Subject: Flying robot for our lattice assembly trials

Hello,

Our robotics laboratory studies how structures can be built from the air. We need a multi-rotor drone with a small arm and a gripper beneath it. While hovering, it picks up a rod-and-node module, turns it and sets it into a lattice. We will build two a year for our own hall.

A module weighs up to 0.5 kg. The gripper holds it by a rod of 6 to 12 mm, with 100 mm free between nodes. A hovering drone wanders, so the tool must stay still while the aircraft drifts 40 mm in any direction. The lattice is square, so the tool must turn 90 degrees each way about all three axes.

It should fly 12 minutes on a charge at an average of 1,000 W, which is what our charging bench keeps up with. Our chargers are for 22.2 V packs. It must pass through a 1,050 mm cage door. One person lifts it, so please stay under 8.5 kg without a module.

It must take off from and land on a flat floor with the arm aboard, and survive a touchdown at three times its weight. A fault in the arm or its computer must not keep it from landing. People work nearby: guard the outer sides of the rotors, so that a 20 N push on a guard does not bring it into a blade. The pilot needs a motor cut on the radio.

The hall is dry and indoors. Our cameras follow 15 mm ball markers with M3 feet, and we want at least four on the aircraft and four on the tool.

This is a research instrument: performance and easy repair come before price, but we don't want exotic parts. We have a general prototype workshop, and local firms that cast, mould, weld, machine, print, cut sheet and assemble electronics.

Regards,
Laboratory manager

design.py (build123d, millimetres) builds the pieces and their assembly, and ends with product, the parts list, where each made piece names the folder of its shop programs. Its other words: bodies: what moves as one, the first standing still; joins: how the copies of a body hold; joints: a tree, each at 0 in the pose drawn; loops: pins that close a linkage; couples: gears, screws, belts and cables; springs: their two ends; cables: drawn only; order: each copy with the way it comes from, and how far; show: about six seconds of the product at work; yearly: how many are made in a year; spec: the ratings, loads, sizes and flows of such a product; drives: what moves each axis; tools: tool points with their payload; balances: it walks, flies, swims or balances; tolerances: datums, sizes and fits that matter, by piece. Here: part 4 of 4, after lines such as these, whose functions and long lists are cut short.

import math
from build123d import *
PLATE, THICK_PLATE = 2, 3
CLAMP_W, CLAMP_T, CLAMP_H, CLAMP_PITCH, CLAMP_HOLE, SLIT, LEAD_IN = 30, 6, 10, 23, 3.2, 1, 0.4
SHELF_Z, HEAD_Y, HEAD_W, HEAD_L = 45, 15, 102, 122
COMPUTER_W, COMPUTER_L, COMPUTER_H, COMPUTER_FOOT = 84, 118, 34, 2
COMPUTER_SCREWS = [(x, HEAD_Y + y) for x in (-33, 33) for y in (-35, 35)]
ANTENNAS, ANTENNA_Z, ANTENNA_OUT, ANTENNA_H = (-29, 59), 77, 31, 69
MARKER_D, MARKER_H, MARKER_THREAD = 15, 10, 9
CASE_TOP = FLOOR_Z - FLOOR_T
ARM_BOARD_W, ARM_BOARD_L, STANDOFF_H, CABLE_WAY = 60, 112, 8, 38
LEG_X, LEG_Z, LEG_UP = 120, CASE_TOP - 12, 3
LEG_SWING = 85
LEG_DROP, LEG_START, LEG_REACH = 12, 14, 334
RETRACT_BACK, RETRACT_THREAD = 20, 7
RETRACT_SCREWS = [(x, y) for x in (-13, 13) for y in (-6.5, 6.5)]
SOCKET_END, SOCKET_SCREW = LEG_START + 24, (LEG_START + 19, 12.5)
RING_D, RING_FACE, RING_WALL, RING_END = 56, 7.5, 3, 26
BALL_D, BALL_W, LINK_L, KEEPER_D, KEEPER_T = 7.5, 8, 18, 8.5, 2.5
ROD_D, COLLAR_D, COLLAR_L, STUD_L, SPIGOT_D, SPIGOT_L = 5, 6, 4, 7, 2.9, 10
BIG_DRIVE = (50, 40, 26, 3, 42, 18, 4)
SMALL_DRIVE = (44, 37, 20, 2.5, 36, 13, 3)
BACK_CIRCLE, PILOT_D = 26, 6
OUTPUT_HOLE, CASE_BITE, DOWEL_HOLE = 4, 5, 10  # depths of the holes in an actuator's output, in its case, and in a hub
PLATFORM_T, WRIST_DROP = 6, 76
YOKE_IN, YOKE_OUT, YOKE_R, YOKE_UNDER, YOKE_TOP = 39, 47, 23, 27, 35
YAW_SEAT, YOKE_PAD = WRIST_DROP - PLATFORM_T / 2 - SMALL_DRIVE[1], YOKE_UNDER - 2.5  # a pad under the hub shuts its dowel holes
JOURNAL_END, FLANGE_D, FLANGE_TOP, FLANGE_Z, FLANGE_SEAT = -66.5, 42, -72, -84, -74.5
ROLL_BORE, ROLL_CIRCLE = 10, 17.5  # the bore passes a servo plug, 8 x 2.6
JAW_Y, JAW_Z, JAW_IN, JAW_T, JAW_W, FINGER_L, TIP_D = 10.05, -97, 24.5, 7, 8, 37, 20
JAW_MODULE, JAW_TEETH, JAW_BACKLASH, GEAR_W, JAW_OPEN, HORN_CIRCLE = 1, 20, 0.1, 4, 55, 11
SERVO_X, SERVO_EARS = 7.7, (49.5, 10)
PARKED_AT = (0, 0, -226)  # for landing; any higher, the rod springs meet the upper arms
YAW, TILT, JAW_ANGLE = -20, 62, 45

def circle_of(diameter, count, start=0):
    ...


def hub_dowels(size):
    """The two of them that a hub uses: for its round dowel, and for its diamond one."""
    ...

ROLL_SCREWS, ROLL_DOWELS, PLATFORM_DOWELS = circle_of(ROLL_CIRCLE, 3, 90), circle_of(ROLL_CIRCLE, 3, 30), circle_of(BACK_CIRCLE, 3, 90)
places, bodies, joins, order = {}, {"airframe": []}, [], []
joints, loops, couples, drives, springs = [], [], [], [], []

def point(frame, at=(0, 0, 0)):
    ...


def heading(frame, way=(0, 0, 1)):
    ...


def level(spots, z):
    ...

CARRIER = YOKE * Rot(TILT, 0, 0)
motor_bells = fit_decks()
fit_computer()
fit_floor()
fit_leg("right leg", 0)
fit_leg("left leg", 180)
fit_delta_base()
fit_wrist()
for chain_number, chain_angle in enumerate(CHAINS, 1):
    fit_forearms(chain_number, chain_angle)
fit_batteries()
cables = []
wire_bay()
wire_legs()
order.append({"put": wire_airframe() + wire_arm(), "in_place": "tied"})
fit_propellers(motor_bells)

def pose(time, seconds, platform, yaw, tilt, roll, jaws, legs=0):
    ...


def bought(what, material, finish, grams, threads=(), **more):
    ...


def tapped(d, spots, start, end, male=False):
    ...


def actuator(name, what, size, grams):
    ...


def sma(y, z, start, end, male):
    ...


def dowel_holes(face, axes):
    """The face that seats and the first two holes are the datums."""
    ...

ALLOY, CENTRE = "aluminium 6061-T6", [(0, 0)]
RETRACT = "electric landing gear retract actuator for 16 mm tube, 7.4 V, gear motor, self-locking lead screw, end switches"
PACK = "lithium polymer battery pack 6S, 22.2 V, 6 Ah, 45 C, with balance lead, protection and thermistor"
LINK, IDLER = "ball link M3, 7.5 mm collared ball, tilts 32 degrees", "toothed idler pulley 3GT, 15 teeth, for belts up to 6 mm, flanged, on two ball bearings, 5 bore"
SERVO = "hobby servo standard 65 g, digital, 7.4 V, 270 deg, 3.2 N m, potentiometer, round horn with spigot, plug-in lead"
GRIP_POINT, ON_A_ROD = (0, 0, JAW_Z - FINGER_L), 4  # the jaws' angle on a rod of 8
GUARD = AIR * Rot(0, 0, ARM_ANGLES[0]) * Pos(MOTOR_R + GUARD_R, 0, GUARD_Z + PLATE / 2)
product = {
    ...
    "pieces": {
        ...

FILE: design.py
        "Computer": bought("mini computer with fan and wireless, 19 V 45 W", "aluminium", "#55585e paint", 440,
                           tapped(3, COMPUTER_SCREWS, 0, 6) + [sma(y, ANTENNA_Z - SHELF_Z - PLATE, COMPUTER_W / 2, COMPUTER_W / 2 - 6, False) for y in ANTENNAS]),
        "Computer converter": bought("DC converter 24 V to 19 V, 4 A, fused", "aluminium", "black anodised", 50),
        "Antenna": bought("rod antenna 2.4 and 5 GHz, SMA elbow", "TPE", "black plastic", 8, [sma(0, 0, 0, -5, True)]),
        "Radio stick": bought("USB telemetry radio stick, 5 V", "ABS", "#44464a plastic", 12),
        "Status lamp": bought("status LED module, blue, 5 V 0.1 W", "PC", "#2f4bff plastic", 2),
        "Marker": bought("reflective marker ball 15 mm, M3 foot", "ABS", "#b4b4b2 plastic", 2, tapped(3, CENTRE, 0, MARKER_THREAD)),
        "Battery plug": bought("XT90-S anti-spark plug and socket, 90 A", "PA6", "#e8b224 plastic", 15),
        "Arm supply plug": bought("XT60 plug and socket, 30 A", "PA6", "#e8b224 plastic", 7),
        "Leg supply plug": bought("XT30 plug and socket, 15 A", "PA6", "#e8b224 plastic", 3),
        "Bullet plug": bought("bullet plug and socket 3.5 mm, gold plated, sleeved, 50 A", "brass", "black rubber", 1.5),
        "Wrist plug": bought("three-pin servo plug and socket with a lock, 5 A", "PA6", "#b0281e plastic", 1),
        "Arm fuse": bought("in-line holder with a mini blade fuse, 30 A, 32 V", "TPE", "#8c1c18 plastic", 6),
        "Branch fuse": bought("capped holder with a mini blade fuse, 5 A, 32 V", "TPE", "black plastic", 5),
        "Leg controller": bought("landing gear controller, 24 V in, two outputs of 7.4 V 2 A, PWM input, lowers the gear on loss of signal", "ABS", "black plastic", 12),
        "Battery pack": bought(PACK, "lithium cells in PVC wrap", "#62656e plastic", 820),
        "Battery strap": bought("hook-and-loop battery strap 18 x 550", "fabric", "black fabric", 9, flexible=True),
        "Arm switch": {"bought": "SWITCH rocker", "finish": "black plastic"},
        "Grommet": bought("open rubber bush for a 14 mm bore", "rubber", "black rubber", 0.5),
        "Service plug": bought("three-pin servo plug in heat-shrink sleeve", "PA6", "black plastic", 1),
        "Arm tie": bought("nylon cable tie, 2.5 wide, drawn tight", "PA6", "black plastic", 0.3, flexible=True),
        "Rod tie": bought("nylon cable tie, 2.5 wide, short, drawn tight", "PA6", "black plastic", 0.2, flexible=True),
        "Cable clip": bought("self-adhesive cable clip 10 x 10", "PA6", "black plastic", 0.3),
        "CAN adapter": bought("USB to CAN adapter, 5 V", "ABS", "black plastic", 10),
        "Retract case": bought(RETRACT, "PA6-GF30", "black plastic", 55, tapped(3, RETRACT_SCREWS, CASE_TOP - LEG_Z, CASE_TOP - LEG_Z - RETRACT_THREAD)),
        "Retract crank": bought(RETRACT, "aluminium", "aluminium", 5),
        "Retract socket": bought(RETRACT, "aluminium", "black anodised", 11, tapped(3, [SOCKET_SCREW], SLIT / 2 - LEG_DROP, 5 - LEG_DROP)),
        "Skid sleeve": bought("foam skid sleeve 10 x 19 x 81", "foam", "black foam", 2),
        "Rubber pad": {"bought": "FOOT 10x3", "finish": "black rubber"},
        **actuator("Shoulder actuator", "brushless servo actuator 50 x 40, 24 V, planetary 36:1, 4 N m, absolute encoder, CAN", BIG_DRIVE, 260),
        **actuator("Wrist actuator", "brushless servo actuator 44 x 37, 24 V, planetary 30:1, 2 N m, absolute encoder, CAN", SMALL_DRIVE, 170),
        "Link eye": bought(LINK, "PA6-GF30", "black plastic", 0.6, tapped(3, CENTRE, LINK_L, LINK_L - STUD_L - 1.5)),
        "Link ball": bought(LINK, "stainless steel", "chrome", 1.4),
        "Link washer": bought("conical safety washer for M3 ball links, 8.5 x 2.5", "aluminium", "aluminium", 0.2),
        "Right belt": bought("timing belt 3GT, 3 mm pitch, 4 wide, glass cord, endless, 339 long", "rubber", "black rubber", 3.4, flexible=True),
        "Left belt": bought("timing belt 3GT, 3 mm pitch, 4 wide, glass cord, endless, 354 long", "rubber", "black rubber", 3.5, flexible=True),
        "Idler sleeve": bought(IDLER, "steel", "steel", 0.7),
        "Idler roller": bought(IDLER, "aluminium", "aluminium", 4),
        **{f"{name} bearing {ring} ring": {"bought": f"BEARING {size}"} for name, size in (("Tilt", 6805), ("Upper", 6802), ("Lower", 6805)) for ring in ("inner", "outer")},
        **{f"Pulley bearing {ring} ring": bought("thin section ball bearing 6704ZZ, 20 x 27 x 4", "steel", "steel", grams) for ring, grams in (("inner", 2), ("outer", 3.7))},
        "Servo case": bought(SERVO, "PA6-GF30", "black plastic", 63),
        "Servo horn": bought(SERVO, "aluminium", "red anodised", 5, tapped(2.5, circle_of(HORN_CIRCLE, 4), JAW_IN - SERVO_X, JAW_IN - SERVO_X - 4.5)),
        **{name: {"bought": size, "finish": "blackened steel"} for name, size in {
            "Clamp bolt": "ISO4762 M3x30", "Pinch bolt": "ISO4762 M3x14", "Socket screw, thread lock": "ISO4762 M3x10", "Hub screw, thread lock": "ISO4762 M3x12",
            "Short screw, thread lock": "ISO7380 M3x6", "Marker screw, nylon patch": "ISO7380 M3x10", "Gear screw, thread lock": "ISO4762 M2.5x6", "Pivot screw, thread lock": "ISO7380 M3x12",
            "Mount screw, thread lock": "ISO7380 M3x8", "Floor screw, thread lock": "ISO7380 M3x10", "Palm screw, thread lock": "ISO10642 M3x8",
            "Tapping screw 2.2": "TAPPING 2.2x9.5", "Ear screw": "TAPPING 4.2x9.5", "Tapping screw 2.9": "TAPPING 2.9x13",
            "Idler screw, thread lock": "ISO7380 M3x10", "Jack screw, nylon patch": "ISO4762 M3x16", "Guard screw, thread lock": "ISO4762 M2x8"}.items()},
        **{name: {"bought": size} for name, size in {
            "Cross bolt": "ISO4762 M3x60", "Face screw, thread lock": "ISO4762 M2.5x10", "Wrist screw, thread lock": "ISO4762 M2.5x12", "Pulley screw, thread lock": "ISO4762 M2.5x30",
            "Propeller screw, thread lock": "ISO7380 M3x10", "Lock nut": "ISO10511 M3", "Insert M3": "INSERT M3x5", "Short insert M3": "INSERT M3x4", "Insert M2.5": "INSERT M2.5x4",
            "Hub dowel": "ISO2338 3x12", "Case dowel": "ISO2338 3x8", "Gear shaft": "ISO2338 4x10"}.items()},
        "Round dowel": bought("locating dowel pin, hardened, shank 3 m6 x 8.5, round nose 2.97 x 3.5", "steel", "steel", 0.65),
        "Diamond dowel": bought("locating dowel pin, hardened, shank 3 m6 x 8.5, diamond nose 2.97 x 3.5", "steel", "steel", 0.6),
        "Board spacer": bought("nylon spacer M3 x 5, outside 6", "PA6", "black plastic", 0.1),
        "Board standoff": bought("male-female hexagon standoff M3 x 8 + 6, 5.5 across flats, brass", "brass", "brass", 1.78,
                                 tapped(3, CENTRE, -0.75, -6, True) + tapped(3, CENTRE, STANDOFF_H, STANDOFF_H - 6)),
    },
    "tolerances": {
        "Upper arm": dowel_holes((PILOT_D - 1, RING_FACE + RING_WALL, 0), [(x, RING_FACE, z) for z, x in hub_dowels(BIG_DRIVE)]),
        "Yoke": dowel_holes((PILOT_D - 1, 0, YAW_SEAT), level(hub_dowels(SMALL_DRIVE), YAW_SEAT - DOWEL_HOLE / 2)),
        "Drive pulley": dowel_holes((PILOT_D - 1, 0, YOKE_IN), level(hub_dowels(SMALL_DRIVE), YOKE_IN + DOWEL_HOLE / 2)),
        "Platform": dowel_holes((BACK_CIRCLE / 2, 0, -PLATFORM_T / 2), level(PLATFORM_DOWELS, 0)),
        "Roll pulley": dowel_holes((ROLL_CIRCLE / 2, 0, JOURNAL_END), level(ROLL_DOWELS, JOURNAL_END + DOWEL_HOLE / 2)),
        "Tool flange": dowel_holes((ROLL_CIRCLE / 2, 0, JOURNAL_END), level(ROLL_DOWELS, JOURNAL_END - DOWEL_HOLE / 2)),
    },
    "bodies": bodies,
    "joins": joins,
    "joints": joints,
    "loops": loops,
    "couples": couples,
    "springs": springs,
    "drives": drives,
    # Rails: 22.2 V from two packs in parallel, through two XT90-S plugs (2 x 90 A) to the power board; 45 A in hover, 150 A at full thrust.
    #   22.2 V, 38 A each: four speed controllers (60 A) on 14 AWG leads with bullet plugs; three phase leads to each motor, which needs no sensor.
    #   5 V, 1 A from the power board, behind a self-resetting fuse: flight controller, receiver and lamp. The same lead brings the pack's volts up and four throttle signals down.
    #   19 V, 4 A from the computer's converter, behind a 5 A fuse at the deck's edge. USB joins the computer to the flight controller, the radio, the CAN adapter and the arm board.
    #   7.4 V, 2 x 2 A from the leg controller, behind its own 5 A fuse and XT30 plug: both retracts, with their own end switches. The flight controller
    #     passes the pilot's switch on to it, and the legs go down if that signal is lost; neither the arm nor the computer has a part in this.
    #   22.2 V, 8 A at rated load and 22 A at peak, on 14 AWG through an XT60 plug and a 30 A fuse to the arm board, whose transistors switch it on in 7 ms.
    #     Four branches, each with a 7 A fuse in a holder, a Micro-Fit plug (8.5 A) and its own cable with CAN: three shoulders (4.9 A at peak) and the
    #     wrist (5.7 A), whose three actuators are chained; the last one ends the bus. Each actuator has its own driver and absolute encoder.
    #   7.4 V, 5 A from the arm board, behind a 3 A fuse: the gripper's servo, and through a diode the microcontroller that sends its pulses. That reads the
    #     servo's current at a shunt, and backs the jaws off from a stall (4 A) until they hold with the rated 1 N m (1.3 A).
    # Stopping: the radio's kill switch cuts the rotors through the receiver, and the computer then stops the actuators, as they do themselves if the bus falls silent;
    #   the arm switch cuts arm and gripper. There are no brakes: between flights the aircraft hangs on a stand, with its arm free.
    "cables": cables,
    "order": order,
    "tools": [{"on": "Gripper body-1", "at": point(CARRIER, GRIP_POINT), "payload_kg": 0.5}],
    "balances": True,
    "show": [
        pose(0.7, 0.7, (-40, 0, -255), 0, 0, 0, JAW_OPEN),
        pose(1.2, 0.5, (-45, -10, -295), 0, 0, 0, JAW_OPEN),
        pose(1.6, 0.4, (-45, -10, -295), 0, 0, 0, ON_A_ROD),
        pose(2.3, 0.7, (0, 0, -245), 30, -20, 45, ON_A_ROD),
        pose(3.2, 0.9, (45, -25, -275), 60, -50, 80, ON_A_ROD, 12),
        pose(3.6, 0.4, (45, -25, -275), 60, -50, 80, JAW_OPEN, 21),
        pose(6.4, 2.8, PARKED_AT, 0, -90, 90, JAW_ANGLE, LEG_SWING),
    ],
    # Loads: a rotor's full thrust; one leg's share of a landing at three times the weight, turned with the leg from its lowered place; a nudge on a guard.
    "spec": {"grams": 7000, "volts": 22.2, "watts": 1000, "run_hours": 0.2,
             "loads": [{"on": "Motor base-1", "newtons": 36, "way": [0, 0, 1]},
                       {"on": "Tee-1", "newtons": 110, "way": heading(Rot(0, -LEG_SWING, 0))},
                       {"on": "Guard arc-1", "newtons": 20, "way": heading(GUARD, (-1, 0, 0)), "at": point(GUARD)}]},
}
